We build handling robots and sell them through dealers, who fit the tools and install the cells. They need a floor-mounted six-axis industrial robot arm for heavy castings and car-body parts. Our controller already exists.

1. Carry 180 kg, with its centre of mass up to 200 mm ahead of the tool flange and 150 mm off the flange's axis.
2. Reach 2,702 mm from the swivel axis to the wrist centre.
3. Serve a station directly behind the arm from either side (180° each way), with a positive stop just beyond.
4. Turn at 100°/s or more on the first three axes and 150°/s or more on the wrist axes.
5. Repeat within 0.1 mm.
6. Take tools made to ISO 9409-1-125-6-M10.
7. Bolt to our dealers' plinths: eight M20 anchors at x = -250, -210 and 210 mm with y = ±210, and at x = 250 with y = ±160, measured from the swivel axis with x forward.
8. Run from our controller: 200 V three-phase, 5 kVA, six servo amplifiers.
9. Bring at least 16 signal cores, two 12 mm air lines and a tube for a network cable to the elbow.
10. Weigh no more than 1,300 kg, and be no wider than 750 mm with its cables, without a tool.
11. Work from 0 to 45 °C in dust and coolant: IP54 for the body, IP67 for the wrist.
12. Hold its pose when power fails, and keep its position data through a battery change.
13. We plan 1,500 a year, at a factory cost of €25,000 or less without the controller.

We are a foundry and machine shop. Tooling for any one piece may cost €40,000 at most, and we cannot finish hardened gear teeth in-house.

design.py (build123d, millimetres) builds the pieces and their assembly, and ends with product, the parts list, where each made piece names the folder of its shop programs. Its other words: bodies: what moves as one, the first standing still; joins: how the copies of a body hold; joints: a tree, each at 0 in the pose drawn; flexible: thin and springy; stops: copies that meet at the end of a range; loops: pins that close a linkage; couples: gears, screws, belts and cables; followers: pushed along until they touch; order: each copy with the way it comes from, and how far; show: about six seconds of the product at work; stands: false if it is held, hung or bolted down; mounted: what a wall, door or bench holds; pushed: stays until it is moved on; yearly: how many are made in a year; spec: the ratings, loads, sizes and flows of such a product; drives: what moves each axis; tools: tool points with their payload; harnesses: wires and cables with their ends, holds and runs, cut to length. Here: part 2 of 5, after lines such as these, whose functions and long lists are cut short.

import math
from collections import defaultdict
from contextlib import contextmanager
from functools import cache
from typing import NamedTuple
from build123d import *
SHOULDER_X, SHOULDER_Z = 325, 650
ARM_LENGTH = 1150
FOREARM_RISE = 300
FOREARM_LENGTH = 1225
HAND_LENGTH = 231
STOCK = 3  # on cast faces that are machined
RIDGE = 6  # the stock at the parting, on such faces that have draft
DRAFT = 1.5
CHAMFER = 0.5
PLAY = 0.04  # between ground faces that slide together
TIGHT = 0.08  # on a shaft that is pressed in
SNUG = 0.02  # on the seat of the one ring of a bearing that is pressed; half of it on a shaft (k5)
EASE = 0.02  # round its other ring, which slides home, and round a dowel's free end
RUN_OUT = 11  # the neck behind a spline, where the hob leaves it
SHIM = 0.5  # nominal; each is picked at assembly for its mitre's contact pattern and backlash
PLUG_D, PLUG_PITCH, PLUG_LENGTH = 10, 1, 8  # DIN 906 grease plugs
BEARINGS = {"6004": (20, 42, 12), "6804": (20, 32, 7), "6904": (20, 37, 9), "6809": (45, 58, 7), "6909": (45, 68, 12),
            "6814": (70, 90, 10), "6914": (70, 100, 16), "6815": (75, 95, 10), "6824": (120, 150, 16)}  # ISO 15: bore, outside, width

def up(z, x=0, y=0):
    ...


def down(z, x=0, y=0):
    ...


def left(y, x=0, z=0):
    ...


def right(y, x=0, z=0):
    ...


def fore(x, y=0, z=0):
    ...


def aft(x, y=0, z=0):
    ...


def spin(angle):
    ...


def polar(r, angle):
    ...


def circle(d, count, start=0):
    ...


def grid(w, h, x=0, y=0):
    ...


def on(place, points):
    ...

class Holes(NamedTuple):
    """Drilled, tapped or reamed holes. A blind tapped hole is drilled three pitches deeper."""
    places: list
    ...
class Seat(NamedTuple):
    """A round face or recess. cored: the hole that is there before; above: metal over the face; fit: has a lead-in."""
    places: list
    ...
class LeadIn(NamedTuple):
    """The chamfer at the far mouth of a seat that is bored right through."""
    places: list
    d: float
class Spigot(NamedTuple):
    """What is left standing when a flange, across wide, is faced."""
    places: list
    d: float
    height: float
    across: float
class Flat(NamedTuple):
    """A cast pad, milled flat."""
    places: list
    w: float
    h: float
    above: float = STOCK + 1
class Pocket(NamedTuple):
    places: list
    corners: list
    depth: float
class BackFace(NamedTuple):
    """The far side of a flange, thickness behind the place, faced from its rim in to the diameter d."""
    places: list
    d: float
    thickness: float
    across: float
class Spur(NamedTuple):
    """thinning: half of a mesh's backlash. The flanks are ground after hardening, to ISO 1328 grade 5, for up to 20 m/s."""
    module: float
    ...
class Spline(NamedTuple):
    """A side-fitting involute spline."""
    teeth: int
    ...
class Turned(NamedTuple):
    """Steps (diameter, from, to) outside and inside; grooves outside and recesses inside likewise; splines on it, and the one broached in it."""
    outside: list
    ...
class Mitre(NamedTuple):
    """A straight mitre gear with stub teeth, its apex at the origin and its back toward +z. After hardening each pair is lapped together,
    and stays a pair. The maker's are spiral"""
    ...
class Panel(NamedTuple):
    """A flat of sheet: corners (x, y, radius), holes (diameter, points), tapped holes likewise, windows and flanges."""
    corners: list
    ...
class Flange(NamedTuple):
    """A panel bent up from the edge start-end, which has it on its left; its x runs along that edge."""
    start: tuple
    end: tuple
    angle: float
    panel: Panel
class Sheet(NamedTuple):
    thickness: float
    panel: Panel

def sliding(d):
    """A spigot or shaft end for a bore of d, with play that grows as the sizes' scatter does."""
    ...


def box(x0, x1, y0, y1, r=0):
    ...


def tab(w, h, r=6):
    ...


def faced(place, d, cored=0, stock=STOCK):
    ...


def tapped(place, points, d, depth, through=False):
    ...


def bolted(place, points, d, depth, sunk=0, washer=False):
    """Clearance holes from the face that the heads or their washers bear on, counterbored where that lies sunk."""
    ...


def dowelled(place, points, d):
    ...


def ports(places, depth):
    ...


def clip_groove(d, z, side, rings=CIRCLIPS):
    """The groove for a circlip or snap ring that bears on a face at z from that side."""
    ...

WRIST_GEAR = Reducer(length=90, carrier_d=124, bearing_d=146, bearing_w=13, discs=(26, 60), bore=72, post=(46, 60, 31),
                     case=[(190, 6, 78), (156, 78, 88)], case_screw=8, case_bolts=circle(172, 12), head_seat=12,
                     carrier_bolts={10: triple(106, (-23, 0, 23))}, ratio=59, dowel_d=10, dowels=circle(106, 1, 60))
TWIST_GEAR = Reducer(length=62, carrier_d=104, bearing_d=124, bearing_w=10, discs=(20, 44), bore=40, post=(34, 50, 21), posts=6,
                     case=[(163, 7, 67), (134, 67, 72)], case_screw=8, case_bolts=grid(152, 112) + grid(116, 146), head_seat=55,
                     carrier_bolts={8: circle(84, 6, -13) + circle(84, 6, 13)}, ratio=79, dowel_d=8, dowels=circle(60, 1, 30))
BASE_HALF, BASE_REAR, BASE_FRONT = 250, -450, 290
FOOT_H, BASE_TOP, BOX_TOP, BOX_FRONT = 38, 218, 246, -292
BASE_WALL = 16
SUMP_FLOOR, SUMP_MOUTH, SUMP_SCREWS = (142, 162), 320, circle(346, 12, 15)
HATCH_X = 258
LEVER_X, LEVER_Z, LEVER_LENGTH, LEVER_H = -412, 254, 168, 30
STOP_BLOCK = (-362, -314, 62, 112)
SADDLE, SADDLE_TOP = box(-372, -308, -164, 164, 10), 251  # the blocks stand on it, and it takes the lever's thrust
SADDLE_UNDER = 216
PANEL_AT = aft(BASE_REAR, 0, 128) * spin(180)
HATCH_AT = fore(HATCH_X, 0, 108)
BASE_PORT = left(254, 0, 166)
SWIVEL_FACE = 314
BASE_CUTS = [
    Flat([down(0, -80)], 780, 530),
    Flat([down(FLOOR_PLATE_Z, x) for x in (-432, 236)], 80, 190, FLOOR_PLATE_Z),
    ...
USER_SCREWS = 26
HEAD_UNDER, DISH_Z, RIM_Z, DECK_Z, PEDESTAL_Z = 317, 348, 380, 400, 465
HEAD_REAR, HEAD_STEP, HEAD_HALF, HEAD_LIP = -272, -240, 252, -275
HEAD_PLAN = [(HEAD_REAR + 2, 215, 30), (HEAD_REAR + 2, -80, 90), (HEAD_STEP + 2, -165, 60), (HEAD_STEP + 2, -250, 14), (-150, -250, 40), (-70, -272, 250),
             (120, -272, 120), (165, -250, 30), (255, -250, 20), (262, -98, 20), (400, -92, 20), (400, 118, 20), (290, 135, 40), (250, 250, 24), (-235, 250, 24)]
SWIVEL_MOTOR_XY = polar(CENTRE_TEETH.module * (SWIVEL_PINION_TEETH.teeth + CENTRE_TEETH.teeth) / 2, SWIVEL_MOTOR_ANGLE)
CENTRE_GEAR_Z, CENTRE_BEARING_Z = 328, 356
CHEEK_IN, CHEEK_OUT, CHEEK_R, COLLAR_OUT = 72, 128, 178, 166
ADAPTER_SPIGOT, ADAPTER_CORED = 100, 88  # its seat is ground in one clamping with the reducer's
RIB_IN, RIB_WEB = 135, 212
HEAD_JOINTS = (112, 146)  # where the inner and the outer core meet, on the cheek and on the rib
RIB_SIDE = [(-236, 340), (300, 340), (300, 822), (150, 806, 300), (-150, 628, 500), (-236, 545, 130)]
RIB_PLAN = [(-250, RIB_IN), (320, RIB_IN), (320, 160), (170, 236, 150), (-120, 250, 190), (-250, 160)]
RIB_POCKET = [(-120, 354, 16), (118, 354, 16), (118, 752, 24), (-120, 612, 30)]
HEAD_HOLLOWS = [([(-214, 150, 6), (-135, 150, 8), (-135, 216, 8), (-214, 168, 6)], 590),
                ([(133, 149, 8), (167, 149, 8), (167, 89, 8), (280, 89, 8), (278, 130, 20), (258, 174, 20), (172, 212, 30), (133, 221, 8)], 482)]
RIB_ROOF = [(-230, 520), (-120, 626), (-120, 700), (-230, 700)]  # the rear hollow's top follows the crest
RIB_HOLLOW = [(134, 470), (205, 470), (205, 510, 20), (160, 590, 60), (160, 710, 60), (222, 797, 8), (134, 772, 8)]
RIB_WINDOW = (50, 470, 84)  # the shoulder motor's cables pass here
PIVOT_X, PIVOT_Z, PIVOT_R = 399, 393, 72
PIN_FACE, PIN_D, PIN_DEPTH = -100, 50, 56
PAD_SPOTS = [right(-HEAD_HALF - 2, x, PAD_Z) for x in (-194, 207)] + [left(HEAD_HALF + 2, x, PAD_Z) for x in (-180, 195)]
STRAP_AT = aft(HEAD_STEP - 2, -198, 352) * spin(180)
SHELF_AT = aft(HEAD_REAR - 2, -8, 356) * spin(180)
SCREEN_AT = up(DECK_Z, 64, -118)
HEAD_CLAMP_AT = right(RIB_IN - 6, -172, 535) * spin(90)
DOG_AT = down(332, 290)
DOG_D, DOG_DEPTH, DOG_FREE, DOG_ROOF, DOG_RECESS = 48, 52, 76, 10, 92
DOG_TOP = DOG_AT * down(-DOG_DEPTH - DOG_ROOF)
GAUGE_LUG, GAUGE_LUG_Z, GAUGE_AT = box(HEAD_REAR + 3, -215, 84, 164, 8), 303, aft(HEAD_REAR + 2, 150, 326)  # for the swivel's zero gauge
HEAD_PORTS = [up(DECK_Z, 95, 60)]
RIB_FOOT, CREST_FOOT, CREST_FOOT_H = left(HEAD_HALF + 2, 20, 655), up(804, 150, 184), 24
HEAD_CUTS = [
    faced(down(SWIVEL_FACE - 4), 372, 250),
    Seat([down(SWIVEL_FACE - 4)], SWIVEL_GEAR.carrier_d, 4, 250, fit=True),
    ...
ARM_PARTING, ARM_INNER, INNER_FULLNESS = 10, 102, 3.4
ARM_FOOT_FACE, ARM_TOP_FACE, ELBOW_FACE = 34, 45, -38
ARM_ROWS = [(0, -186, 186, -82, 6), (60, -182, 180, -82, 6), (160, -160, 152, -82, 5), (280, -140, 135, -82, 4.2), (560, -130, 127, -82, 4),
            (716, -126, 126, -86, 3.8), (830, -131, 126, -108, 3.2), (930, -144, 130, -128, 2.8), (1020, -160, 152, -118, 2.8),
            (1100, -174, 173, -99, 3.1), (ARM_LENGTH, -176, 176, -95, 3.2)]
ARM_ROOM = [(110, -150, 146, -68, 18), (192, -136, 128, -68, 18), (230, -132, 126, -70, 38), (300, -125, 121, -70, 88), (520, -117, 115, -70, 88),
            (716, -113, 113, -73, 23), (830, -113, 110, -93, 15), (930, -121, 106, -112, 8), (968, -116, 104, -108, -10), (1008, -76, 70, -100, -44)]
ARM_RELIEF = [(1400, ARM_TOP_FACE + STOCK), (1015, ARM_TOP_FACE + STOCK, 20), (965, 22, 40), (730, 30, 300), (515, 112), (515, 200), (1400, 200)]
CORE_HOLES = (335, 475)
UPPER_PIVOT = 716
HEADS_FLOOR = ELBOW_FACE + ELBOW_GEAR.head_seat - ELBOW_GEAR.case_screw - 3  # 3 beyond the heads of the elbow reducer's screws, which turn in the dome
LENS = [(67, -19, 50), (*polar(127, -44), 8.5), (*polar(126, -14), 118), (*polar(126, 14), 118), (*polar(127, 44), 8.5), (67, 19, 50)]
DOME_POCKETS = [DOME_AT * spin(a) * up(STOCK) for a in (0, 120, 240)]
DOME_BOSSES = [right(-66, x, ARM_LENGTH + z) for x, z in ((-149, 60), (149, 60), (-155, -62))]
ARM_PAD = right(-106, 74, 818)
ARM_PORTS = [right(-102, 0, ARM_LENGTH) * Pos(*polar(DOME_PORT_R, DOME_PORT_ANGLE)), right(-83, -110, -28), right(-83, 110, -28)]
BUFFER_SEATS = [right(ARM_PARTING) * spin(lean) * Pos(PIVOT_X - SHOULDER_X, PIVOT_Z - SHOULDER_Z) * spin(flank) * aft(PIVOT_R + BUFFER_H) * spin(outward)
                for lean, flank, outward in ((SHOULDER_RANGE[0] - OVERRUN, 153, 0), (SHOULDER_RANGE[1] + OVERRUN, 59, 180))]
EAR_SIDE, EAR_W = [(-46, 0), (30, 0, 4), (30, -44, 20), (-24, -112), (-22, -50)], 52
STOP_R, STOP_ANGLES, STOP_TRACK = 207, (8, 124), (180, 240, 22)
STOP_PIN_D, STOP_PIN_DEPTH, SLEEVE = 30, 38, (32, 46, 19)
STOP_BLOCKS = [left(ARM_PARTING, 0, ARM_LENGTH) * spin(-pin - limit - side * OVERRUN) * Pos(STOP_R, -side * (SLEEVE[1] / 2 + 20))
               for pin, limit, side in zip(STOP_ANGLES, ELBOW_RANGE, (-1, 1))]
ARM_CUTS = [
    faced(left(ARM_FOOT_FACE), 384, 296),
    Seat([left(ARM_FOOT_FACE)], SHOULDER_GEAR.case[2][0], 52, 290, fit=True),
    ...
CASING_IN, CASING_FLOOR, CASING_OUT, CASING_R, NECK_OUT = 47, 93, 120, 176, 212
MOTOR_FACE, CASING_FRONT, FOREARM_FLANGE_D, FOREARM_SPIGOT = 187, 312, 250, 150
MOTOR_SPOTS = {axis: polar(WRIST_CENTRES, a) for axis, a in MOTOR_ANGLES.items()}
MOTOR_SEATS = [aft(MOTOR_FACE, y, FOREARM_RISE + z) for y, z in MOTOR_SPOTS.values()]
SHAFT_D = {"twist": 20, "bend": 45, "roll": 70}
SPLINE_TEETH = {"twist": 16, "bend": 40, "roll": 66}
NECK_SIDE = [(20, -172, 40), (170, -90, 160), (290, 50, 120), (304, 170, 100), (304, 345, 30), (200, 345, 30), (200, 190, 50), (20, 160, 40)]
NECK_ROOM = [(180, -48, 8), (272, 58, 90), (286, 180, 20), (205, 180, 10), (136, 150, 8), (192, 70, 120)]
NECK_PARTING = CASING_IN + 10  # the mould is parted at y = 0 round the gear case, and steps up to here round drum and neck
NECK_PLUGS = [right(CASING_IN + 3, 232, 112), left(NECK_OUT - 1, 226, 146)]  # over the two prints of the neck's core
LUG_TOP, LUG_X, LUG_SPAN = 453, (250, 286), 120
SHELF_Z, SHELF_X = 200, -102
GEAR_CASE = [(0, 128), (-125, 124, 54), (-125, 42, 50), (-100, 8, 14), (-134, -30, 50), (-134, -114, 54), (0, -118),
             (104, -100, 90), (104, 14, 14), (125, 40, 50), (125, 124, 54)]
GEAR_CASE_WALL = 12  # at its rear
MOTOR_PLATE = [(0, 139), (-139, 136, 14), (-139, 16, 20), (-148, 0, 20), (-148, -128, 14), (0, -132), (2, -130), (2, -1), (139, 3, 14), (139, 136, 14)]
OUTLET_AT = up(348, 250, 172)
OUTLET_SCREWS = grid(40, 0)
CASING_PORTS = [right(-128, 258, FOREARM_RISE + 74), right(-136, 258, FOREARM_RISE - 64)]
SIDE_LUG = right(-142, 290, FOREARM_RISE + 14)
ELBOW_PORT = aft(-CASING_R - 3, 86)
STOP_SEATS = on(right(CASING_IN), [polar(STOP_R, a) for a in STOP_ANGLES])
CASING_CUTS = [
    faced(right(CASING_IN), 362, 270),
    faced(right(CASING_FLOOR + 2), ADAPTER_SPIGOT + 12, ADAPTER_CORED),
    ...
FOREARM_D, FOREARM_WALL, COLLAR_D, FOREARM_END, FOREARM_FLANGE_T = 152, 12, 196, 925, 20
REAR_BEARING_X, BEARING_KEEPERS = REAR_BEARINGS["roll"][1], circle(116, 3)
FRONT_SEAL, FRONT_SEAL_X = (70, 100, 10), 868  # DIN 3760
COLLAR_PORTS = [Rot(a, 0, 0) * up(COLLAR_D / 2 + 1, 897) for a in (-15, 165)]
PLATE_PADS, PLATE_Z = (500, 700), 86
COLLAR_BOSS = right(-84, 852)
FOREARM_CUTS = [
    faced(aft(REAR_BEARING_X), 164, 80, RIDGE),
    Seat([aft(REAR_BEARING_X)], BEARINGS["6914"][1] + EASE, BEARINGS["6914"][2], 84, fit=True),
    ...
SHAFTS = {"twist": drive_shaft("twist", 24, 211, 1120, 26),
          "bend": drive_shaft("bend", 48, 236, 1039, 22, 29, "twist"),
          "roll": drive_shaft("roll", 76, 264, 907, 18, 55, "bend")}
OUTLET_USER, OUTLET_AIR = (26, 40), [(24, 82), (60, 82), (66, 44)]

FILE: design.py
OUTLET_BRACKET = Sheet(4, Panel([(-30, -22, 5), (38, -22), (38, 66), (-30, 66, 5)], [(6.6, OUTLET_SCREWS)], flanges=[
    Flange((38, 66), (38, -22), 90, Panel(tab(88, 102), [(24, [OUTLET_USER]), (20, OUTLET_AIR)], [(3, grid(USER_SCREWS, USER_SCREWS, *OUTLET_USER))]))]))

# ---------------------------------------------------------------- Wrist, about its centre

ROLL_FACE = FOREARM_END + WRIST_GEAR.case[0][2] - FOREARM_LENGTH
BEND_FACE, TWIST_FACE = 62, 203
NOSE_R, NECK_HALF_H, NECK_HALF_W, WRIST_FLANGE_D = 63, 47, 53.5, 148
TRUNNION_FACE, TRUNNION_SPIGOT, TRUNNION_BOLTS = -54, 50, circle(61, 6)
CARTRIDGE_D, CARTRIDGE_COLLAR = 84, 88
NOSE_PORT = up(NOSE_R + 1, 0, 10)
WRIST_BASE_CUTS = [
    faced(aft(ROLL_FACE - 4), WRIST_FLANGE_D + 8, 74, RIDGE),
    Seat([aft(ROLL_FACE - 4)], WRIST_GEAR.carrier_d, 4, 74, fit=True),
    Seat([aft(ROLL_FACE)], CARTRIDGE_COLLAR + 1.5, 6, 74),
    Seat([aft(ROLL_FACE + 6)], CARTRIDGE_D, 46, 74, fit=True),
    faced(left(BEND_FACE + 3), 150, 74, RIDGE),
    Seat([left(BEND_FACE + 3)], WRIST_GEAR.carrier_d, 3, 74, fit=True),
    faced(right(TRUNNION_FACE), 2 * NOSE_R + 6, 34, RIDGE),
    Seat([right(TRUNNION_FACE)], TRUNNION_SPIGOT, 32, 34, fit=True),
    tapped(aft(ROLL_FACE), WRIST_GEAR.carrier_bolts[10], 10, 21),
    tapped(left(BEND_FACE), WRIST_GEAR.carrier_bolts[10], 10, 21),
    tapped(right(TRUNNION_FACE), TRUNNION_BOLTS, 5, 12),
    dowelled(aft(ROLL_FACE), WRIST_GEAR.dowels, WRIST_GEAR.dowel_d),
    dowelled(left(BEND_FACE), WRIST_GEAR.dowels, WRIST_GEAR.dowel_d),
    ports([NOSE_PORT], 26),
]
# The twist train carries 10.4 N m rated and 22 at peak; with a load factor of 2 its mitres' flanks then see 950 and 1380 MPa
BIG_MITRE, SMALL_MITRE = Mitre(3.5, 20, 12, 46), Mitre(2.5, 18, 10.5, 27)
MITRE_BEARINGS, MITRE_HUB, MITRE_NECK, MITRE_END = (30, 66), 78, 82, 103
MITRE_SPLINE = Spline(SPLINE_TEETH["twist"], MITRE_NECK + RUN_OUT, MITRE_END)
MITRE_SOCKET = MITRE_SPLINE._replace(start=MITRE_NECK + 2, end=MITRE_END + 0.5)
TWIST_MITRE = Turned([(27, SMALL_MITRE.back, MITRE_BEARINGS[0] - SHIM), (20 + SNUG / 2, MITRE_BEARINGS[0] - SHIM, MITRE_NECK), MITRE_SPLINE.step(-1)],
                     cuts=[tapped(up(MITRE_END), [(0, 0)], 5, 11)], grooves=[MITRE_SPLINE.neck(-1)], splines=[MITRE_SPLINE])
BETWEEN_BEARINGS = MITRE_BEARINGS[0] + BEARINGS["6004"][2], MITRE_BEARINGS[1]
MITRE_SPACER = Turned([(25, *BETWEEN_BEARINGS)], [(20.2, *BETWEEN_BEARINGS)])
CARTRIDGE_BEARINGS, BEND_MITRE_NECK, BEND_MITRE_END = (48, 138), 160, 184
CARTRIDGE_CLIP = CARTRIDGE_BEARINGS[1] + BEARINGS["6909"][2] + SHIM
COUPLING_SEAT = MITRE_BEARINGS[1] + BEARINGS["6904"][2]
BEND_SPLINE = Spline(SPLINE_TEETH["bend"], BEND_MITRE_NECK + RUN_OUT, BEND_MITRE_END)
BEND_MITRE = Turned([(53, BIG_MITRE.back, CARTRIDGE_BEARINGS[0] - SHIM), (45 + SNUG / 2, CARTRIDGE_BEARINGS[0] - SHIM, BEND_MITRE_NECK), BEND_SPLINE.step(-1)],
                    [(42 + EASE, 0, BETWEEN_BEARINGS[0]), (37 + EASE, BETWEEN_BEARINGS[0], COUPLING_SEAT + 2), (32, COUPLING_SEAT + 2, BEND_MITRE_END)],
                    grooves=[clip_groove(45, CARTRIDGE_CLIP, 1), BEND_SPLINE.neck(-1)], splines=[BEND_SPLINE])
BEND_WHEEL_END = BEND_FACE + WRIST_GEAR.length
WHEEL_SPLINE = Spline(21, BEND_WHEEL_END - 17, BEND_WHEEL_END - 0.5)
BEND_WHEEL = Turned([(40, BIG_MITRE.back, BEND_FACE - SHIM), (25 - EASE, BEND_FACE - SHIM, WHEEL_SPLINE.start - RUN_OUT), WHEEL_SPLINE.step(-1)],
                    cuts=[tapped(up(WHEEL_SPLINE.end), [(0, 0)], 10, 20)], grooves=[WHEEL_SPLINE.neck(-1)], splines=[WHEEL_SPLINE])
BEVEL_CARTRIDGE = Turned([(76, 49, 172), (CARTRIDGE_D + TIGHT, 172, -ROLL_FACE - 6), (CARTRIDGE_COLLAR, -ROLL_FACE - 6, -ROLL_FACE)],
                         [(68 + EASE, 49, CARTRIDGE_BEARINGS[0] + 12), (62, CARTRIDGE_BEARINGS[0] + 12, CARTRIDGE_BEARINGS[1]),
                          (68 + EASE, CARTRIDGE_BEARINGS[1], 152), (70, 152, -ROLL_FACE)])


def coupling(axis, d, start, teeth_from):
    """A sleeve that is pressed onto the end of a mitre's bearing seat; its spline takes both the mitre and the drive shaft."""
    spline = Spline(SPLINE_TEETH[axis], teeth_from, FOREARM_LENGTH - SHAFTS[axis].splines[1].start)
    return Turned([(d, start, spline.end)], [(SHAFT_D[axis] - SNUG, start, teeth_from), spline.bore], broached=spline)


BEND_COUPLING, TWIST_COUPLING = coupling("bend", 56, BEND_MITRE_NECK - 7, BEND_MITRE_NECK), coupling("twist", 26, COUPLING_SEAT, MITRE_SOCKET.start)
GEAR_FLOOR, COVER_FACE, CHEEK_FACE = -80, -100, -57
MITRE_BORES = [(42 + EASE, MITRE_BEARINGS[0], BETWEEN_BEARINGS[0]), (36, *BETWEEN_BEARINGS), (42 + EASE, MITRE_BEARINGS[1], -GEAR_FLOOR)]
TRUNNION_SEAL = (75, 90, 8)  # DIN 3760
# The 6815's outer ring is tight in the aluminium up to 62 C (P7), and lies between a shoulder and three keepers; its inner ring floats
TRUNNION_SHOULDER, TRUNNION_KEEPERS = right(GEAR_FLOOR + BEARINGS["6815"][2]), circle(114, 3, 90)
TRUNNION = Turned([(sliding(TRUNNION_SPIGOT), MITRE_BEARINGS[0], -TRUNNION_FACE), (TRUNNION_SEAL[0] - EASE, -TRUNNION_FACE, -GEAR_FLOOR)], MITRE_BORES,
                  bolted(up(74), TRUNNION_BOLTS, 5, 20, 6))
CROSS_X, YOKE_FACE, BRIDGE_BACK = 100, 136, 118
# The cross sleeve's fit opens as the aluminium warms; two keepers, sunk clear of the side gear, hold its collar against the mitre's thrust
CROSS_END, CROSS_KEEPERS = -GEAR_FLOOR - 1, grid(0, 70, CROSS_X)
CROSS_SLEEVE = Turned([(TRUNNION_SPIGOT + TIGHT / 2, MITRE_BEARINGS[0], 76), (54, 76, CROSS_END)], [(d, z0, min(z1, CROSS_END)) for d, z0, z1 in MITRE_BORES])
BRIDGE = (172, 164)
# With 0.12 of backlash in these two meshes and 0.15 in the mitres', the twist gears leave 1.1 minutes of arc at the flange
SIDE_TEETH, IDLER_TEETH = Spur(2, 25, 83, 99, thinning=0.06), Spur(2, 34, 82, 99, thinning=0.06)
IDLER_CENTRES = SIDE_TEETH.module * (SIDE_TEETH.teeth + IDLER_TEETH.teeth) / 2
IDLER_ANGLE = math.degrees(math.acos(CROSS_X / 2 / IDLER_CENTRES))
IDLER_XZ = polar(IDLER_CENTRES, IDLER_ANGLE)
SIDE_GEAR = Turned([(27, MITRE_HUB, SIDE_TEETH.start), SIDE_TEETH.step, (27, SIDE_TEETH.end, MITRE_SOCKET.end)],
                   [(20 + PLAY, MITRE_HUB, MITRE_SOCKET.start), MITRE_SOCKET.bore], broached=MITRE_SOCKET)
IDLER_RIB, IDLER_END, POST_SPIGOT, POST_DEPTH = (91, 93), 102, 14, 6
IDLER_GEAR = Turned([IDLER_TEETH.step, (46, IDLER_TEETH.end, IDLER_END)],
                    [(37 - SNUG / 2, IDLER_TEETH.start, IDLER_RIB[0]), (33, *IDLER_RIB), (37 - SNUG / 2, IDLER_RIB[1], IDLER_END)])
IDLER_POST = Turned([(POST_SPIGOT + SNUG, -GEAR_FLOOR - POST_DEPTH, -GEAR_FLOOR), (22.5, -GEAR_FLOOR, IDLER_TEETH.start), (20 - EASE, IDLER_TEETH.start, IDLER_END - 0.2)],
                    [(8.5, -GEAR_FLOOR - POST_DEPTH, IDLER_END - 0.2)])
RING_IN, RING_OUT, RING_R, RING_BORE = 66, 84, 121, 204
RING_BOLTS, RING_SUNK = circle(222, 12, 15), 14
CHEEK_SIDE = [(-83, 0), (-82, -44, 24), (-40, -80, 30), (70, -80, 60), (YOKE_FACE - 2, -48, 16),
              (YOKE_FACE - 1, 0), (YOKE_FACE - 2, 48, 16), (70, 80, 60), (-40, 80, 30), (-82, 44, 24)]
GEAR_ROOM = [(-54, -52, 44), (60, -52, 60), (129, -27, 20), (129, 26, 20), (71, 69, 30), (-54, 69, 58)]
COVER_SCREWS = [(x, s * z) for x, z in ((-68, 38), (-28, 71), (88, 62), (124, 42)) for s in (-1, 1)]
COVER_T, COVER_H = 8, 22
COVER_PORT = up(COVER_H, 10, 0)
BARREL_PORTS = [up(38, CROSS_X, 8), down(-38, CROSS_X, 8)]
# Two drillings meet here: grease pumped in at the cover passes the side gears, goes on into the twist reducer and leaves by the barrel's ports
OVERFLOW, OVERFLOW_D = Vector(124.5, -52, -20), 5
KEEPER_SEAT_D, TWIST_PILOT_DEPTH = 28, 6
YOKE_CUTS = [
    Flat([left(RING_OUT, 10)], 284, 260, RIDGE + 1),
    Seat([left(RING_OUT)], RING_BORE, RING_OUT - RING_IN + 1, 192, fit=True),
    Flat([right(COVER_FACE, 27)], 240, 180, RIDGE + 1),
    Pocket([right(COVER_FACE)], GEAR_ROOM, GEAR_FLOOR - COVER_FACE),
    Seat(on(right(COVER_FACE), TRUNNION_KEEPERS), KEEPER_SEAT_D, GEAR_FLOOR - COVER_FACE),
    Seat(on(right(COVER_FACE), CROSS_KEEPERS), KEEPER_SEAT_D, -CROSS_END - COVER_FACE),
    Seat([right(GEAR_FLOOR)], BEARINGS["6815"][1] - 2 * SNUG, BEARINGS["6815"][2], 78, fit=True),
    Seat([TRUNNION_SHOULDER], *TRUNNION_SEAL[1:], 78, fit=True),
    Seat([right(GEAR_FLOOR, CROSS_X)], 55, 4, 34),
    Seat([right(GEAR_FLOOR + 4, CROSS_X)], TRUNNION_SPIGOT, 52, 34, fit=True),
    Seat([right(GEAR_FLOOR, *IDLER_XZ)], POST_SPIGOT, POST_DEPTH + 0.5, fit=True),
    Flat([fore(YOKE_FACE, -8)], 210, 184, RIDGE + 1),
    Seat([fore(YOKE_FACE)], TWIST_GEAR.case[1][0], TWIST_PILOT_DEPTH, 44, fit=True),
    Holes([right(GEAR_FLOOR, OVERFLOW.X, OVERFLOW.Z)], OVERFLOW_D, OVERFLOW.Y + OVERFLOW_D / 2 - GEAR_FLOOR),
    Holes([fore(YOKE_FACE - TWIST_PILOT_DEPTH, OVERFLOW.Y, OVERFLOW.Z)], OVERFLOW_D, YOKE_FACE - TWIST_PILOT_DEPTH - OVERFLOW.X),
    tapped(left(RING_OUT), RING_BOLTS, 8, RING_OUT - RING_IN, True),
    tapped(right(COVER_FACE), COVER_SCREWS, 5, 11),
    tapped(right(GEAR_FLOOR), TRUNNION_KEEPERS, 5, 12),
    tapped(right(-CROSS_END), CROSS_KEEPERS, 5, 12),
    tapped(right(GEAR_FLOOR + POST_DEPTH + 0.5), [IDLER_XZ], 8, CHEEK_FACE - GEAR_FLOOR - POST_DEPTH, True),
    tapped(fore(YOKE_FACE), TWIST_GEAR.case_bolts, 8, YOKE_FACE - BRIDGE_BACK + 3),
    ports(BARREL_PORTS, 14),
]
GEAR_COVER_CUTS = [Flat([down(0, 27)], 240, 180), *bolted(up(COVER_T - 1), COVER_SCREWS, 5, COVER_T - 1, COVER_H - COVER_T + 1),
                   Holes([COVER_PORT], PLUG_D, 10, "tap", True, PLUG_PITCH)]
HOUSING_FLOOR, HOUSING_END = BEND_FACE + WRIST_GEAR.case[0][2], 162
LID_SCREWS = circle(176, 6, 15)
BEND_HOUSING = Turned([(sliding(RING_BORE), RING_OUT - 6, RING_OUT), (2 * RING_R, RING_OUT, HOUSING_END)],
                      [(192, RING_OUT - 6, HOUSING_FLOOR), (WRIST_GEAR.case[1][0], HOUSING_FLOOR, HOUSING_END)],
                      [*bolted(up(HOUSING_END - RING_SUNK), RING_BOLTS, 8, HOUSING_END - RING_SUNK - RING_OUT, RING_SUNK, washer=True),
                       tapped(up(HOUSING_END), WRIST_GEAR.case_bolts, 8, HOUSING_END - HOUSING_FLOOR, True), tapped(up(HOUSING_END), LID_SCREWS, 5, 12)])
LID_H = 14
LID_PORT_R = 62
LID_PORT = up(LID_H, 0, LID_PORT_R)
BEND_COVER = Turned([(sliding(WRIST_GEAR.case[1][0]), -3, 0), (194, 0, LID_H)], [(60, -3, 7)],
                    [*bolted(up(7), LID_SCREWS, 5, 7, 7), Holes([LID_PORT], PLUG_D, LID_H + 3, "tap", True, PLUG_PITCH)])
FLANGE_T = HAND_LENGTH - TWIST_FACE
TOOL_FLANGE = Turned([(160, -6, FLANGE_T)], [(TWIST_GEAR.carrier_d, -6, 0), (42, 0, 9), (80, FLANGE_T - 8, FLANGE_T)], [  # ISO 9409-1-125-6-M10
    tapped(up(FLANGE_T), circle(125, 6, 30), 10, 14),
    Holes(on(up(FLANGE_T), circle(125, 2)), 10, 8, "ream"),
    tapped(down(0), TWIST_GEAR.carrier_bolts[8], 8, 14),
    dowelled(down(0), TWIST_GEAR.dowels, TWIST_GEAR.dowel_d)])


# ================================================================ Sketches and features that several pieces use

def outline(corners):
    """A face bounded by straight lines through corners (x, y), rounded where a radius follows."""
    points, spans = [Vector(*c[:2]) for c in corners], []
    for k, (corner, p) in enumerate(zip(corners, points)):
        r = corner[2] if len(corner) > 2 else 0
        a, b = (points[k - 1] - p).normalized(), (points[(k + 1) % len(points)] - p).normalized()
        half = math.radians(a.get_angle(b)) / 2
        spans.append((p + a * r / math.tan(half), p + (a + b).normalized() * (r / math.sin(half) - r), p + b * r / math.tan(half)) if r else (p,))
    edges = []
    for span, following in zip(spans, spans[1:] + spans[:1]):
        edges += [Edge.make_three_point_arc(*span)] if len(span) > 1 else []
        edges.append(Edge.make_line(span[-1], following[0]))
    face = Face(Wire(edges))
    return face if face.normal_at().Z > 0 else outline(corners[::-1])


def revolved(corners):
    """A solid about z from corners (radius, z, rounding)."""
    return Solid.revolve(Plane.XZ * outline(corners), 360, Axis.Z)


def ring(outer, inner, z0, z1):
    return revolved(box(inner / 2, outer / 2, z0, z1))


def boss(d, height, r=0, draft=DRAFT):
    """A round cast boss, d across at its foot."""
    return revolved([(0, 0), (d / 2, 0), (d / 2 - height * math.tan(math.radians(draft)), height, r), (0, height)])


def block(corners, height, r=0, draft=0):
    """An extrusion from z = 0 with draft and a rounded top edge."""
    with BuildPart() as solid:
        extrude(outline(corners), height, taper=draft)
        if r:
            fillet(solid.edges().group_by(Axis.Z)[-1], r)
    return solid.part


def parted(corners, above, below=0, r_above=0, r_below=0, draft=DRAFT):
    """An outline in a mould's parting at z = 0, extruded with draft both ways; equally far unless below is given."""
    with BuildPart() as solid:
        add(block(corners, above, r_above, draft))
        add(down(0) * block([(x, -y, *r) for x, y, *r in corners], below or above, r_below, draft))
    return solid.part


def pad(w, h, depth, stock=0):
    """A cast pad whose finished face lies at z = 0."""
    return up(-depth) * block(box(-w / 2, w / 2, -h / 2, h / 2, 8), depth + stock, draft=DRAFT)


def join(*solids):
    add(list(solids))


def cut(*solids):
    add(list(solids), mode=Mode.SUBTRACT)


def cutter(feature):
    """The room that one machined feature takes out."""
    if isinstance(feature, Holes):
        r, depth, deepest = feature.d / 2, feature.depth, feature.drill_depth
        core = r - feature.pitch / 2 if feature.kind == "tap" else r
        pilot = [(core, -depth), (core, -deepest)] if deepest > depth else []
        return revolved([(0, 0), (r, 0), (r, -depth), *pilot, (0, -deepest)])
    if isinstance(feature, Seat):
        r, top = feature.d / 2, feature.above
        mouth = [(r + CHAMFER, 0), (r, -CHAMFER)] if feature.fit else [(r, top)]
        return revolved([(0, top), *mouth, (r, -feature.depth), (0, -feature.depth)])
    if isinstance(feature, LeadIn):
        return revolved([(0, 0), (feature.d / 2 + CHAMFER, 0), (feature.d / 2 - CHAMFER, -2 * CHAMFER), (0, -2 * CHAMFER)])
    if isinstance(feature, Spigot):
        return ring(feature.across, feature.d, 0, feature.height + 1)
    if isinstance(feature, Flat):
        return block(box(-feature.w / 2, feature.w / 2, -feature.h / 2, feature.h / 2, 10), feature.above)
    if isinstance(feature, BackFace):
        return ring(feature.across, feature.d, -feature.thickness - 2 * STOCK, -feature.thickness)
    return up(-feature.depth) * block(feature.corners, feature.depth)


def machine(features):
    tools = [place * tool for feature, tool in zip(features, map(cutter, features)) for place in feature.places]
    if tools:
        cut(*tools)


def contour(steps, side):
    """Corners (radius, z) along turned steps, each outside corner chamfered; side is 1 for a shaft and -1 for a bore."""
    points = []
    for k, (d, z0, z1) in enumerate(steps):
        for z, way, other in ((z0, 1, steps[k - 1] if k else None), (z1, -1, steps[k + 1] if k + 1 < len(steps) else None)):
            screw_hole = side < 0 and d < 14
            proud = d and (other is None or other[0] and side * (d - other[0]) > 2 * CHAMFER and not screw_hole) and z1 - z0 > 2 * CHAMFER
            points += [(d / 2 - side * CHAMFER, z), (d / 2, z + way * CHAMFER)][::way] if proud else [(d / 2, z)]
    return points


def mitre_point(gear, rise, scale=1):
    """Radius and z of a point on the back cone, rise above the pitch circle, drawn toward the apex by scale."""
    r, step = gear.module * gear.teeth / 2, rise / math.sqrt(2)
    return (r + step) * scale, (r - step) * scale


def mitre_toe(gear):
    return 1 - gear.width * math.sqrt(2) / (gear.module * gear.teeth)


def mitre_blank(gear):
    tip, root = gear.addendum * gear.module, -gear.dedendum * gear.module
    heel = mitre_point(gear, root - 0.5)
    return [mitre_point(gear, tip, mitre_toe(gear)), mitre_point(gear, tip), heel, (heel[0], gear.back)]


def profiles(piece, mitre=None):
    """The outer and inner contour of a turned piece, both rising along z."""
    outer = contour(piece.outside, 1)
    if mitre:
        outer = mitre_blank(mitre) + contour([(mitre.module * mitre.teeth, mitre.back, mitre.back), *piece.outside], 1)[2:]
    z, steps = outer[0][1], []
    for d, z0, z1 in piece.inside:
        steps += [(0, z, z0)] * (z0 > z) + [(d, max(z0, z), z1)]
        z = z1
    return outer, contour(steps + [(0, z, outer[-1][1])] * (z < outer[-1][1]), -1)


def turn(piece, mitre=None):
    """Revolves a turned piece, then cuts its grooves, splines, keyway and holes."""
    outer, inner = profiles(piece, mitre)
    revolve(Plane.XZ * outline(outer + inner[::-1]), Axis.Z)
    for d, z0, z1 in piece.grooves:
        cut(ring(d + 10, d, z0, z1))
    for d, z0, z1 in piece.recesses:
        cut(ring(d, 0, z0, z1))
    for spline in piece.splines:
        hob(spline)
    if piece.broached:
        extrude(up(piece.broached.start) * Face(broach_outline(piece.broached)), piece.broached.end - piece.broached.start, dir=(0, 0, 1), mode=Mode.SUBTRACT)
    if piece.keyway:
        w, reach, z0, z1 = piece.keyway
        cut(up(z0) * block(box(0, reach, -w / 2, w / 2), z1 - z0))
    machine(piece.cuts)


def half_tooth(gear, teeth, r, thinning):
    """Half the angle that an involute tooth takes at radius r."""
    alpha = math.radians(gear.pressure_angle)
    roll = math.acos(min(gear.module * teeth / 2 * math.cos(alpha) / r, 1))
    return math.degrees((math.pi * gear.module / 2 - thinning) / (gear.module * teeth) + math.tan(alpha) - alpha - math.tan(roll) + roll)


def teeth_outline(gear, dedendum, addendum, thinning):
    """Involute teeth all round; one stands on +x."""
    m, z = gear.module, gear.teeth
    root, tip = m * (z / 2 - dedendum), m * (z / 2 + addendum)
    base = m * z / 2 * math.cos(math.radians(gear.pressure_angle))
    foot = base if base > root + 0.1 else root
    edges = []
    for k in range(z):
        rising, falling, following = ([polar(r, (k + later) * 360 / z + side * half_tooth(gear, z, r, thinning)) for r in (root, foot, m * z / 2, tip)]
                                      for later, side in ((0, -1), (0, 1), (1, -1)))
        below = [Edge.make_line(*rising[:2]), Edge.make_line(*falling[1::-1])] if foot > root else []
        edges += [*below[:1], Edge.make_three_point_arc(*rising[1:]), Edge.make_line(rising[3], falling[3]),
                  Edge.make_three_point_arc(*falling[:0:-1]), *below[1:], Edge.make_line(falling[0], following[0])]
    return Wire(edges)


def broach_outline(spline):
    return teeth_outline(spline, 0.6, 1.15, 0)


def hob(gear):
    """Cuts the gaps of a spur gear or a spline."""
    gaps = Face(Wire.make_circle(gear.module * (gear.teeth / 2 + 2)), [teeth_outline(gear, 1.25, 1.05, gear.thinning)])
    extrude(up(gear.start) * gaps, gear.end - gear.start, dir=(0, 0, 1), mode=Mode.SUBTRACT)


def mitre_flank(gear):
    """Three points (half width, rise) of a gap's flank on the back cone, from root to tip."""
    m, z = gear.module, gear.teeth * math.sqrt(2)
    pitch = m * z / 2
    points = [polar(r, 180 / z - half_tooth(gear, z, r, gear.thinning)) for r in (pitch - gear.dedendum * m, pitch, pitch + (gear.addendum + 0.15) * m)]
    return [(across, along - pitch) for along, across in points]


def cut_mitre_teeth(gear):
    """Cuts the gaps, which run toward the apex; a gap lies on +x."""
    sections = []
    for scale in (mitre_toe(gear) - 0.2, 1.05):
        near, far = ([Vector(mitre_point(gear, rise, scale)[0], side * half * scale, mitre_point(gear, rise, scale)[1])
                      for half, rise in mitre_flank(gear)] for side in (1, -1))
        sections.append(Wire([Edge.make_three_point_arc(*near), Edge.make_line(near[2], far[2]),
                              Edge.make_three_point_arc(*far[::-1]), Edge.make_line(far[0], near[0])]))
    gap = Solid.make_loft(sections, ruled=True)
    cut(*(spin(360 * k / gear.teeth) * gap for k in range(gear.teeth)))


def edge_place(flange):
    (x0, y0), (x1, y1) = flange.start, flange.end
    return Pos(x0, y0) * spin(math.degrees(math.atan2(y1 - y0, x1 - x0)))


def bend_height(flange, t):
    """The axis of a bend above the sheet's underside; the inner radius is one thickness."""
    return 2 * t if flange.angle > 0 else -t


def flange_place(flange, t):
    return edge_place(flange) * up(bend_height(flange, t)) * Rot(flange.angle, 0, 0) * up(-bend_height(flange, t))

def fold(sheet, place=Pos()):
    """Extrudes a panel with its holes, then each bend and the panel beyond it."""
    t, panel = sheet
    with BuildSketch() as flat:
        add(outline(panel.corners))
        for window in panel.windows:
            add(outline(window), mode=Mode.SUBTRACT)
        for d, points in (*panel.holes, *panel.taps):
            with Locations(*points):
                Circle(d / 2, mode=Mode.SUBTRACT)
    extrude(place * flat.sketch, t)
    for flange in panel.flanges:
        section = Plane.XZ * outline(box(0, math.dist(flange.start, flange.end), 0, t))
        axis = Axis((0, 0, bend_height(flange, t)), (math.copysign(1, flange.angle), 0, 0))
        add(place * edge_place(flange) * Solid.revolve(section, abs(flange.angle), axis))
        fold(Sheet(t, flange.panel), place * flange_place(flange, t))


def eased(rows, count):
    """Rows at even steps, on curves that pass through the given ones, level at both ends and without overshoot."""
    rates = [[(v - u) / (b[0] - a[0]) for u, v in zip(a[1:], b[1:])] for a, b in zip(rows, rows[1:])]
    level = [0] * len(rates[0])
    slopes = [level, *([2 * p * q / (p + q) if p * q > 0 else 0 for p, q in zip(a, b)] for a, b in zip(rates, rates[1:])), level]
    out = []
    for i in range(count):
        s = rows[0][0] + (rows[-1][0] - rows[0][0]) * i / (count - 1)
        k = max(j for j in range(len(rows) - 1) if rows[j][0] <= s)
        h = rows[k + 1][0] - rows[k][0]
        t = (s - rows[k][0]) / h
        out.append((s, *((1 + 2 * t) * (1 - t) ** 2 * a + t * (1 - t) ** 2 * h * p + t * t * (3 - 2 * t) * b + t * t * (t - 1) * h * q
                         for a, b, p, q in zip(rows[k][1:], rows[k + 1][1:], slopes[k], slopes[k + 1]))))
    return out


def quarter(z, edge, middle, parting, crown, fullness):
    """A quarter of the arm's section, from its edge on the parting to its crown; fullness 2 is an ellipse, 6 nearly square."""
    w, h = edge - middle, crown - parting
    lean = math.copysign(abs(h) * math.tan(math.radians(DRAFT)), w)
    pull = (16 * 0.5 ** (1 / fullness) - 11) / 4
    return Edge.make_bezier((edge, parting, z), (edge - lean * pull, parting + h * pull, z), (edge - lean, crown, z),
                            (middle + w * pull, crown, z), (middle, crown, z))


def arm_section(z, rear, front, outer, inner, parting, fullness):
    middle = (rear + front) / 2
    return [quarter(z, edge, middle, parting, crown, n) for edge, crown, n in
            ((front, outer, fullness), (rear, outer, fullness), (rear, inner, INNER_FULLNESS), (front, inner, INNER_FULLNESS))]


# ================================================================ Castings

@cache
def base_body():
    with BuildPart() as body:
        foot = [(BASE_REAR + 2, -BASE_HALF - 2, 14), (BASE_FRONT, -BASE_HALF - 2, 30), (BASE_FRONT, -140, 30), (HATCH_X - 4, -105, 30),
                (HATCH_X - 4, 105, 30), (BASE_FRONT, 140, 30), (BASE_FRONT, BASE_HALF + 2, 30), (BASE_REAR + 2, BASE_HALF + 2, 14)]
        add(up(-STOCK) * block(foot, FOOT_H + STOCK, 4, DRAFT))
        # drum, stepped in under the reducer's flange
        add(revolved([(0, 0), (BASE_HALF - 2, 0), (BASE_HALF - 6, 194, 10), (231, 200, 4), (230, BASE_TOP + STOCK), (0, BASE_TOP + STOCK)]))
        # connector box, and the throat between it and the drum
        add(block(box(BASE_REAR + 3, BOX_FRONT, -BASE_HALF + 1, BASE_HALF - 1, 22), BOX_TOP, 14, 1))
        add(block(box(BOX_FRONT - 40, -150, -178, 178, 20), BASE_TOP - 6, 10, 1))
        join(PANEL_AT * pad(480, 220, 22), HATCH_AT * pad(224, 128, 50), BASE_PORT * up(-20) * boss(32, 20))
        add(up(BOX_TOP - 4, LEVER_X) * boss(60, LEVER_Z - BOX_TOP + 4 + STOCK))
        add(up(BOX_TOP - 4) * block(SADDLE, SADDLE_TOP - BOX_TOP + 4, 3, DRAFT))
        x0, x1, y0, y1 = STOP_BLOCK
        for side in (1, -1):
            add(up(BOX_TOP - 4) * block(box(x0, x1, *sorted((side * y0, side * y1)), 8), 56, 4, DRAFT))
        # grease sump under the reducer
        cut(revolved([(0, 230), (190, 230), (187, SUMP_FLOOR[1], 4), (0, SUMP_FLOOR[1])]))
    return body.part


@cache
def base_room():
    with BuildPart() as room:
        inner, ceiling = BASE_HALF - 4 - BASE_WALL, SUMP_FLOOR[0] - STOCK
        add(revolved([(0, -20), (inner, -20), (inner - 3, ceiling, 20), (SUMP_MOUTH / 2, ceiling), (SUMP_MOUTH / 2, SUMP_FLOOR[1]), (0, SUMP_FLOOR[1])]))
        add(up(-20) * block(box(BASE_REAR + 22, BOX_FRONT - BASE_WALL, -inner, inner, 16), BOX_TOP + 20 - 18, 8, 1))
        cut(down(BOX_TOP) * block(box(-392, -280, -170, 170, 24), BOX_TOP - SADDLE_UNDER, 6, 20))
        add(up(-20) * block(box(BOX_FRONT - 50, -120, -160, 160, 16), ceiling + 18, 8, 1))
        add(up(-20) * block(box(BOX_FRONT - 50, -246, -156, 156, 16), BASE_TOP - 4, 8, 1))
        add(PANEL_AT * up(-40) * block(box(-212, 212, -84, 86, 14), 60))
        add(HATCH_AT * up(-70) * block(box(-85, 85, -46, 28, 14), 90))
    return room.part


def make_base():
    with BuildPart() as base:
        add(base_body())
        cut(base_room())
        machine(BASE_CUTS)
    return base.part


@cache
def head_body():
    shoulder = left(0, SHOULDER_X, SHOULDER_Z)
    with BuildPart() as rib:
        add(right(270) * block(RIB_SIDE, 150))
        add(up(330) * block(RIB_PLAN, 520), mode=Mode.INTERSECT)
        fillet([e for e in rib.edges() if e.center().Z > 345 and e.center().X < 295 and e.bounding_box().size.Z > 1], 9)
        cut(right(RIB_IN - 5) * Rot(180, 0, 0) * block([(x, -z, r) for x, z, r in RIB_POCKET], RIB_WEB - RIB_IN + 5, 10, 3))
    with BuildPart() as cheek:
        side = [(152, 330), (420, 330, 40), (478, 440, 100), (SHOULDER_X + CHEEK_R - 4, SHOULDER_Z), (152, SHOULDER_Z)]
        add(right(CHEEK_OUT - 4) * block(side, CHEEK_OUT - CHEEK_IN - 6))
        fillet([e for e in cheek.edges() if e.bounding_box().size.Y < 1 and e.center().Z < SHOULDER_Z - 1], 8)
    with BuildPart() as body:
        add(up(HEAD_UNDER) * block(HEAD_PLAN, RIM_Z - HEAD_UNDER, 8, DRAFT))
        cut(down(RIM_Z + 1) * block(box(-212, 230, -222, 222, 30), RIM_Z + 1 - DISH_Z, 10, 5))
        add(down(HEAD_UNDER) * boss(362, HEAD_UNDER - SWIVEL_FACE + 4 + STOCK))
        # deck over the centre gear, and the swivel motor's pedestal
        add(up(DISH_Z - 4) * boss(326, DECK_Z - DISH_Z + 2, 14, 4))
        add(up(DECK_Z - 8) * boss(140, 8 + STOCK))
        add(up(DISH_Z - 4, *SWIVEL_MOTOR_XY) * block(box(-96, 96, -96, 96, 30), PEDESTAL_Z - DISH_Z + 4 + STOCK, draft=2))
        cut(up(DECK_Z + STOCK) * revolved([(0, 0), (74, 0), (77, 80), (0, 80)]))
        join(cheek.part, rib.part, up(DISH_Z - 4) * block(box(153, 294, 110, 150, 6), 200))
        add(shoulder * revolved([(0, CHEEK_IN - STOCK), (CHEEK_R - 1.5, CHEEK_IN - STOCK), (CHEEK_R, HEAD_JOINTS[0]), (CHEEK_R, HEAD_JOINTS[1]),
                                 (CHEEK_R - 1, COLLAR_OUT, 18), (0, COLLAR_OUT)]))
        # lug for the balancer
        add(left(0, PIVOT_X, PIVOT_Z) * revolved([(0, PIN_FACE - STOCK), (55, PIN_FACE - STOCK), (57, PIN_FACE + 4), (PIVOT_R, PIN_FACE + 4, 8), (PIVOT_R, 134, 12), (0, 134)]))
        join(*(spot * pad(86, 40, 16, STOCK) for spot in PAD_SPOTS), RIB_FOOT * up(-16) * boss(48, 16 + STOCK), CREST_FOOT * pad(22, 76, 14, CREST_FOOT_H))
        join(right(HEAD_LIP, 50, 362) * pad(112, 24, 16), STRAP_AT * pad(44, 32, 16), SHELF_AT * pad(44, 32, 16), DOG_TOP * up(-20) * boss(100, 20, 6, 4),
             SCREEN_AT * pad(36, 66, 54), HEAD_PORTS[0] * up(-10) * boss(28, 10), HEAD_CLAMP_AT * pad(102, 36, 14))
        add(down(HEAD_UNDER) * block([(x, -y, r) for x, y, r in GAUGE_LUG], HEAD_UNDER - GAUGE_LUG_Z, 4, 10))
        add(up(HEAD_UNDER, PAD_SPOTS[-1].position.X, HEAD_HALF) * block(box(-32, 32, -12, 2 + STOCK), 14, draft=DRAFT))  # the gate, milled with its pad
        # recesses for the shoulder's reducer and motor, the bore between them, and the rib's window
        cut(shoulder * revolved([(0, 60), (152, 60), (151, CHEEK_IN + 19, 4), (0, CHEEK_IN + 19)]))
        cut(shoulder * revolved([(0, CHEEK_OUT + STOCK), (146, CHEEK_OUT + STOCK, 3), (152, 280), (0, 280)]))
        cut(shoulder * revolved([(0, 80), (ADAPTER_SPIGOT / 2 - STOCK, 80), (45, HEAD_JOINTS[0]), (ADAPTER_SPIGOT / 2 - STOCK, 140), (0, 140)]))
        cut(left(RIB_WEB - 10, *RIB_WINDOW[:2]) * boss(RIB_WINDOW[2] - 2, 70, draft=-DRAFT))
    return body.part


@cache
def head_room():
    """The inner cores, with their prints."""
    with BuildPart() as room:
        add(revolved([(0, 280), (129, 280), (132, SWIVEL_FACE - 4 - STOCK), (130.5, CENTRE_BEARING_Z, 3), (55, CENTRE_BEARING_Z), (54, DECK_Z - 13),
                      (46, DECK_Z - 13), (44, 425), (0, 425)]))
        add(Pos(*SWIVEL_MOTOR_XY) * revolved([(0, 323), (48, 323, 3), (48, 352), (74, 372, 10), (74, 425, 10), (54, 440), (52, 490), (0, 490)]))
        add(left(0, PIVOT_X, PIVOT_Z) * revolved([(0, -180), (21, -180), (21.5, -38), (46, -30, 10), (50, 134), (49, 240), (0, 240)]))
        add(DOG_AT * revolved([(0, 50), (DOG_RECESS / 2, 50), (DOG_RECESS / 2 + 2, DOG_AT.position.Z - HEAD_UNDER), (DOG_RECESS / 2 - 2, STOCK, 4),
                               (DOG_D / 2 - STOCK, STOCK), (DOG_D / 2 - STOCK - 2, STOCK - DOG_DEPTH, 4), (0, STOCK - DOG_DEPTH)]))
        add(right(174.5) * parted(RIB_HOLLOW, 24))
        join(*(up(HEAD_UNDER) * parted(corners, top - HEAD_UNDER, 40, draft=1) for corners, top in HEAD_HOLLOWS))
        cut(right(HEAD_HALF) * block(RIB_ROOF, HEAD_HALF - RIB_IN))
    return room.part


def make_turning_head():
    with BuildPart() as head:
        add(head_body())
        cut(head_room())
        machine(HEAD_CUTS)
    return head.part


@cache
def arm_body():
    sections = [arm_section(z, rear, front, outer, ARM_INNER, ARM_PARTING, n) for z, rear, front, outer, n in eased(ARM_ROWS, 24)]
    skin = [f for f in Solid.make_loft([Wire(s) for s in sections]).faces() if f.bounding_box().size.Z > 1]
    # each end is half a dome about its joint's axis
    for section, z, way in ((sections[0], 0, 1), (sections[-1], ARM_LENGTH, -1)):
        skin += [Face.revolve(edge, 180, Axis((0, 0, z), (0, way, 0))) for edge in (section[0], section[3])]
    with BuildPart() as body:
        add(Solid(Shell(skin)).fix())
        # the inner side stands back from the head's cheek and from the elbow casing
        cut(left(ARM_FOOT_FACE + STOCK) * revolved([(0, 0), (204, 0, 20), (266, 80), (0, 80)]))
        cut(Plane((250, 0, 0), (0, 0, 1), (-1, 0, 0)).location * block(ARM_RELIEF, 500))
        inner, outer, floor = STOP_TRACK
        cut(left(floor, 0, ARM_LENGTH) * revolved([(inner, 0, 2), (outer, 0, 4), (outer + 10, 40), (inner - 1, 40)]))
        join(*(spot * block(box(-36, 16, -20, 20, 4), ARM_TOP_FACE - 2 - ARM_PARTING, 2, DRAFT) for spot in STOP_BLOCKS))
        join(*(seat * right(EAR_W / 2) * block(EAR_SIDE, EAR_W) for seat in BUFFER_SEATS))
        add(down(ARM_ROWS[0][1], 0, ARM_PARTING + 12) * pad(56, 24, 10))  # the gate, ground flat
        cut(*(place * block(LENS, 70, draft=-2) for place in DOME_POCKETS))
        add(ARM_PAD * up(-30) * block(box(-21, 21, -33, 33, 10), 30, 3, 6))
        add(right(-60, 0, UPPER_PIVOT) * boss(122, -60 - PIN_FACE + STOCK, draft=6))
        join(*(spot * up(-36) * boss(24, 36, 3, 3) for spot in DOME_BOSSES), *(port * up(-20) * boss(24, 20, 2, 3) for port in ARM_PORTS))
    return body.part


@cache
def arm_room():
    with BuildPart() as room:
        add(Solid.make_loft([Wire(arm_section(z, rear, front, outer, inner, outer + 0.62 * (inner - outer), 3.2))
                             for z, rear, front, outer, inner in eased(ARM_ROOM, 24)]))
        cut(left(-110, 0, UPPER_PIVOT) * boss(104, 72, 8, 4), left(0) * ring(376, 0, -90, 90))
        add(right(-20, 0, UPPER_PIVOT) * ring(42, 0, 0, 95))
        join(*(left(50, 0, z) * ring(62, 0, 0, 62) for z in CORE_HOLES))
        # recesses for the two reducers
        add(left(0) * revolved([(0, 50), (149, 50), (146, -34, 6), (134, -62, 16), (0, -68)]))
        add(left(0, 0, ARM_LENGTH) * revolved([(0, 60), (162.5, 60), (161.5, HEADS_FLOOR - 2, 2), (145, HEADS_FLOOR - 2), (144, -29), (120, -29), (119, -35), (56, -35), (50, -76, 12), (0, -76)]))
    return room.part


def make_lower_arm():
    with BuildPart() as arm:
        add(arm_body())
        cut(arm_room())
        machine(ARM_CUTS)
    return arm.part


@cache
def casing_body():
    gear_case, parting, stepped = fore(0, 0, FOREARM_RISE), right(0), right(NECK_PARTING)
    under, (twist_y, twist_z) = NECK_PARTING - CASING_IN - 2, MOTOR_SPOTS["twist"]

    def between(x0, x1):
        return parting * parted(box(x0, x1, 150, 470), 160)

    with BuildPart() as body:
        add(left(0) * revolved([(0, CASING_IN - STOCK), (CASING_R - 0.5, CASING_IN - STOCK), (CASING_R, NECK_PARTING), (CASING_R - 2, CASING_OUT - 2, 16),
                                (142, CASING_OUT - 2), (140, CASING_OUT + STOCK), (0, CASING_OUT + STOCK)]))
        add(stepped * parted(NECK_SIDE, under, NECK_OUT - NECK_PARTING, 7, 26))
        # the bracket's shelf, the foot that it is set down on, and the boss of the reducer's grease port
        add(stepped * parted(box(SHELF_X - 43, SHELF_X + 43, 95, SHELF_Z + RIDGE - 1, 3), under, 55, 3, 3))
        add(stepped * parted(box(-120, -64, -198, -120, 6), under, 51, 4, 4))
        add(stepped * parted(box(ELBOW_PORT.position.X, -160, -15, 15, 5), under, 42, 2, 2))
        cut(left(0) * revolved([(0, CASING_OUT + STOCK), (146, CASING_OUT + STOCK, 3), (149, 230), (0, 230)]))
        cut(up(-200) * block([(0, CASING_OUT + STOCK), (70, CASING_OUT + STOCK), (125, 230), (0, 230)], 400))
        cut(left(0) * revolved([(0, 30), (139.5, 30), (137.5, CASING_FLOOR, 5), (0, CASING_FLOOR)]))
        # gear case, with the forearm's flange and the motors' plate
        add(gear_case * up(MOTOR_FACE) * block(GEAR_CASE, CASING_FRONT - MOTOR_FACE) & between(MOTOR_FACE + 7, CASING_FRONT - 5))
        add(gear_case * ring(FOREARM_FLANGE_D + 2, 0, 270, 330) & between(279, CASING_FRONT + RIDGE))
        add(gear_case * up(MOTOR_FACE - STOCK) * block(MOTOR_PLATE, 40) & between(170, MOTOR_FACE + 29))
        # round the large twist pinion
        add(gear_case * up(MOTOR_FACE + 20) * block([(0, twist_z - 68), (twist_y + 65, twist_z - 64, 64), (twist_y + 65, twist_z + 64, 64), (0, twist_z + 68)], 50)
            & between(190, MOTOR_FACE + 66))
        # equipment lugs, the outlet's seat, and the bosses of the two stop pins and the grease ports
        join(*(parting * parted(box(x - 12, x + 12, 400, LUG_TOP + RIDGE - 1, 3), LUG_SPAN / 2 + 13) for x in LUG_X))
        x, y, z = OUTLET_AT.position
        add(left(100, x, z) * block(box(-32, 32, 1 - RIDGE, 16, 3), y + 15 - 100, draft=DRAFT))
        join(*(seat * up(-6) * boss(46, 6 + STOCK) for seat in STOP_SEATS))
        join(*(port * up(-24) * boss(30, 24) for port in CASING_PORTS))
        add(SIDE_LUG * up(-44) * block(box(-15, 15, -40, 40, 10), 44, 3, 3))
    return body.part


@cache
def casing_room():
    """Three cores with their prints: the gear room, drawn along the forearm; the neck's inside and the motor's bore, drawn across it."""
    gear_case, middle = fore(0, 0, FOREARM_RISE), right(NECK_OUT - 79)
    with BuildPart() as room:
        extrude(gear_case * up(MOTOR_FACE + 21) * Face(outline(GEAR_CASE).outer_wire().offset_2d(-GEAR_CASE_WALL)), 84, dir=(1, 0, 0), taper=DRAFT)
        add(gear_case * up(280) * boss(145, 90) & right(0) * parted(box(270, 362, 200, 400), 80))
        join(*(seat * up(-24) * boss(80, 54) for seat in MOTOR_SEATS[1:]))
        add(MOTOR_SEATS[0] * revolved([(0, -51), (51.5, -51), (52.5, -21), (51, 30), (0, 30)]))
        add(middle * parted(NECK_ROOM, 69, 64, 6, 4))
        cut(STOP_SEATS[0] * down(0) * boss(58, STOP_PIN_DEPTH + 12, 8))
        add(middle * parted(box(217, 287, 160, 328, 14), 8, 64, 6, 4))
        join(*(middle * block(box(219, 276, 162, top, 12), deep, 6, DRAFT) for top, deep in ((305, 25), (208, 52))))
        join(*(seat * up(-25) * boss(64, 55) for seat in NECK_PLUGS))
        add(left(CASING_FLOOR) * revolved([(0, -25), (44, -25), (ADAPTER_SPIGOT / 2 - STOCK, 0), (45, 57), (0, 57)]))
    return room.part


def make_elbow_casing():
    with BuildPart() as casing:
        add(casing_body())
        cut(casing_room())
        machine(CASING_CUTS)
    return casing.part


@cache
def forearm_body():
    """A turned pattern with coned ends; its flange thins away from the parting."""
    r, collar, face = FOREARM_D / 2, COLLAR_D / 2, CASING_FRONT + FOREARM_FLANGE_T
    rear, spigot = REAR_BEARING_X, FOREARM_SPIGOT / 2 + STOCK
    with BuildPart() as body:
        add(fore(0) * revolved([(0, rear - RIDGE), (40, rear - RIDGE), (spigot, rear - STOCK), (spigot, CASING_FRONT), (r + 22, CASING_FRONT),
                                (r + 22, face), (r + 6, face + RIDGE, 10), (r + 4, 500, 200), (r, 540, 200), (r - 2, 866, 20), (collar, 890, 10),
                                (collar, FOREARM_END + STOCK), (60, FOREARM_END + RIDGE), (0, FOREARM_END + RIDGE)]))
        add(fore(0) * ring(FOREARM_FLANGE_D, 0, rear, 350) & parted(box(CASING_FRONT - RIDGE, face + RIDGE - 0.5, -140, 140), 130))
        join(*(up(PLATE_Z, x) * pad(56, 32, 14) for x in PLATE_PADS), *(port * up(-14) * boss(30, 14, draft=17) for port in COLLAR_PORTS))
        add(COLLAR_BOSS * up(-14) * boss(30, 14, 3, 10))
    return body.part


@cache
def forearm_room():
    """One core with a print at each end."""
    r = FOREARM_D / 2 - FOREARM_WALL
    return fore(0) * revolved([(0, 234), (45, 240), (45, 330), (r, 345, 10), (r - 2, 832, 10), (41, 846), (41, FRONT_SEAL_X + 8),
                               (57, FRONT_SEAL_X + 10, 4), (72, 905), (72, 990), (0, 1000)])


def make_forearm():
    with BuildPart() as forearm:
        add(forearm_body())
        cut(forearm_room())
        machine(FOREARM_CUTS)
    return forearm.part
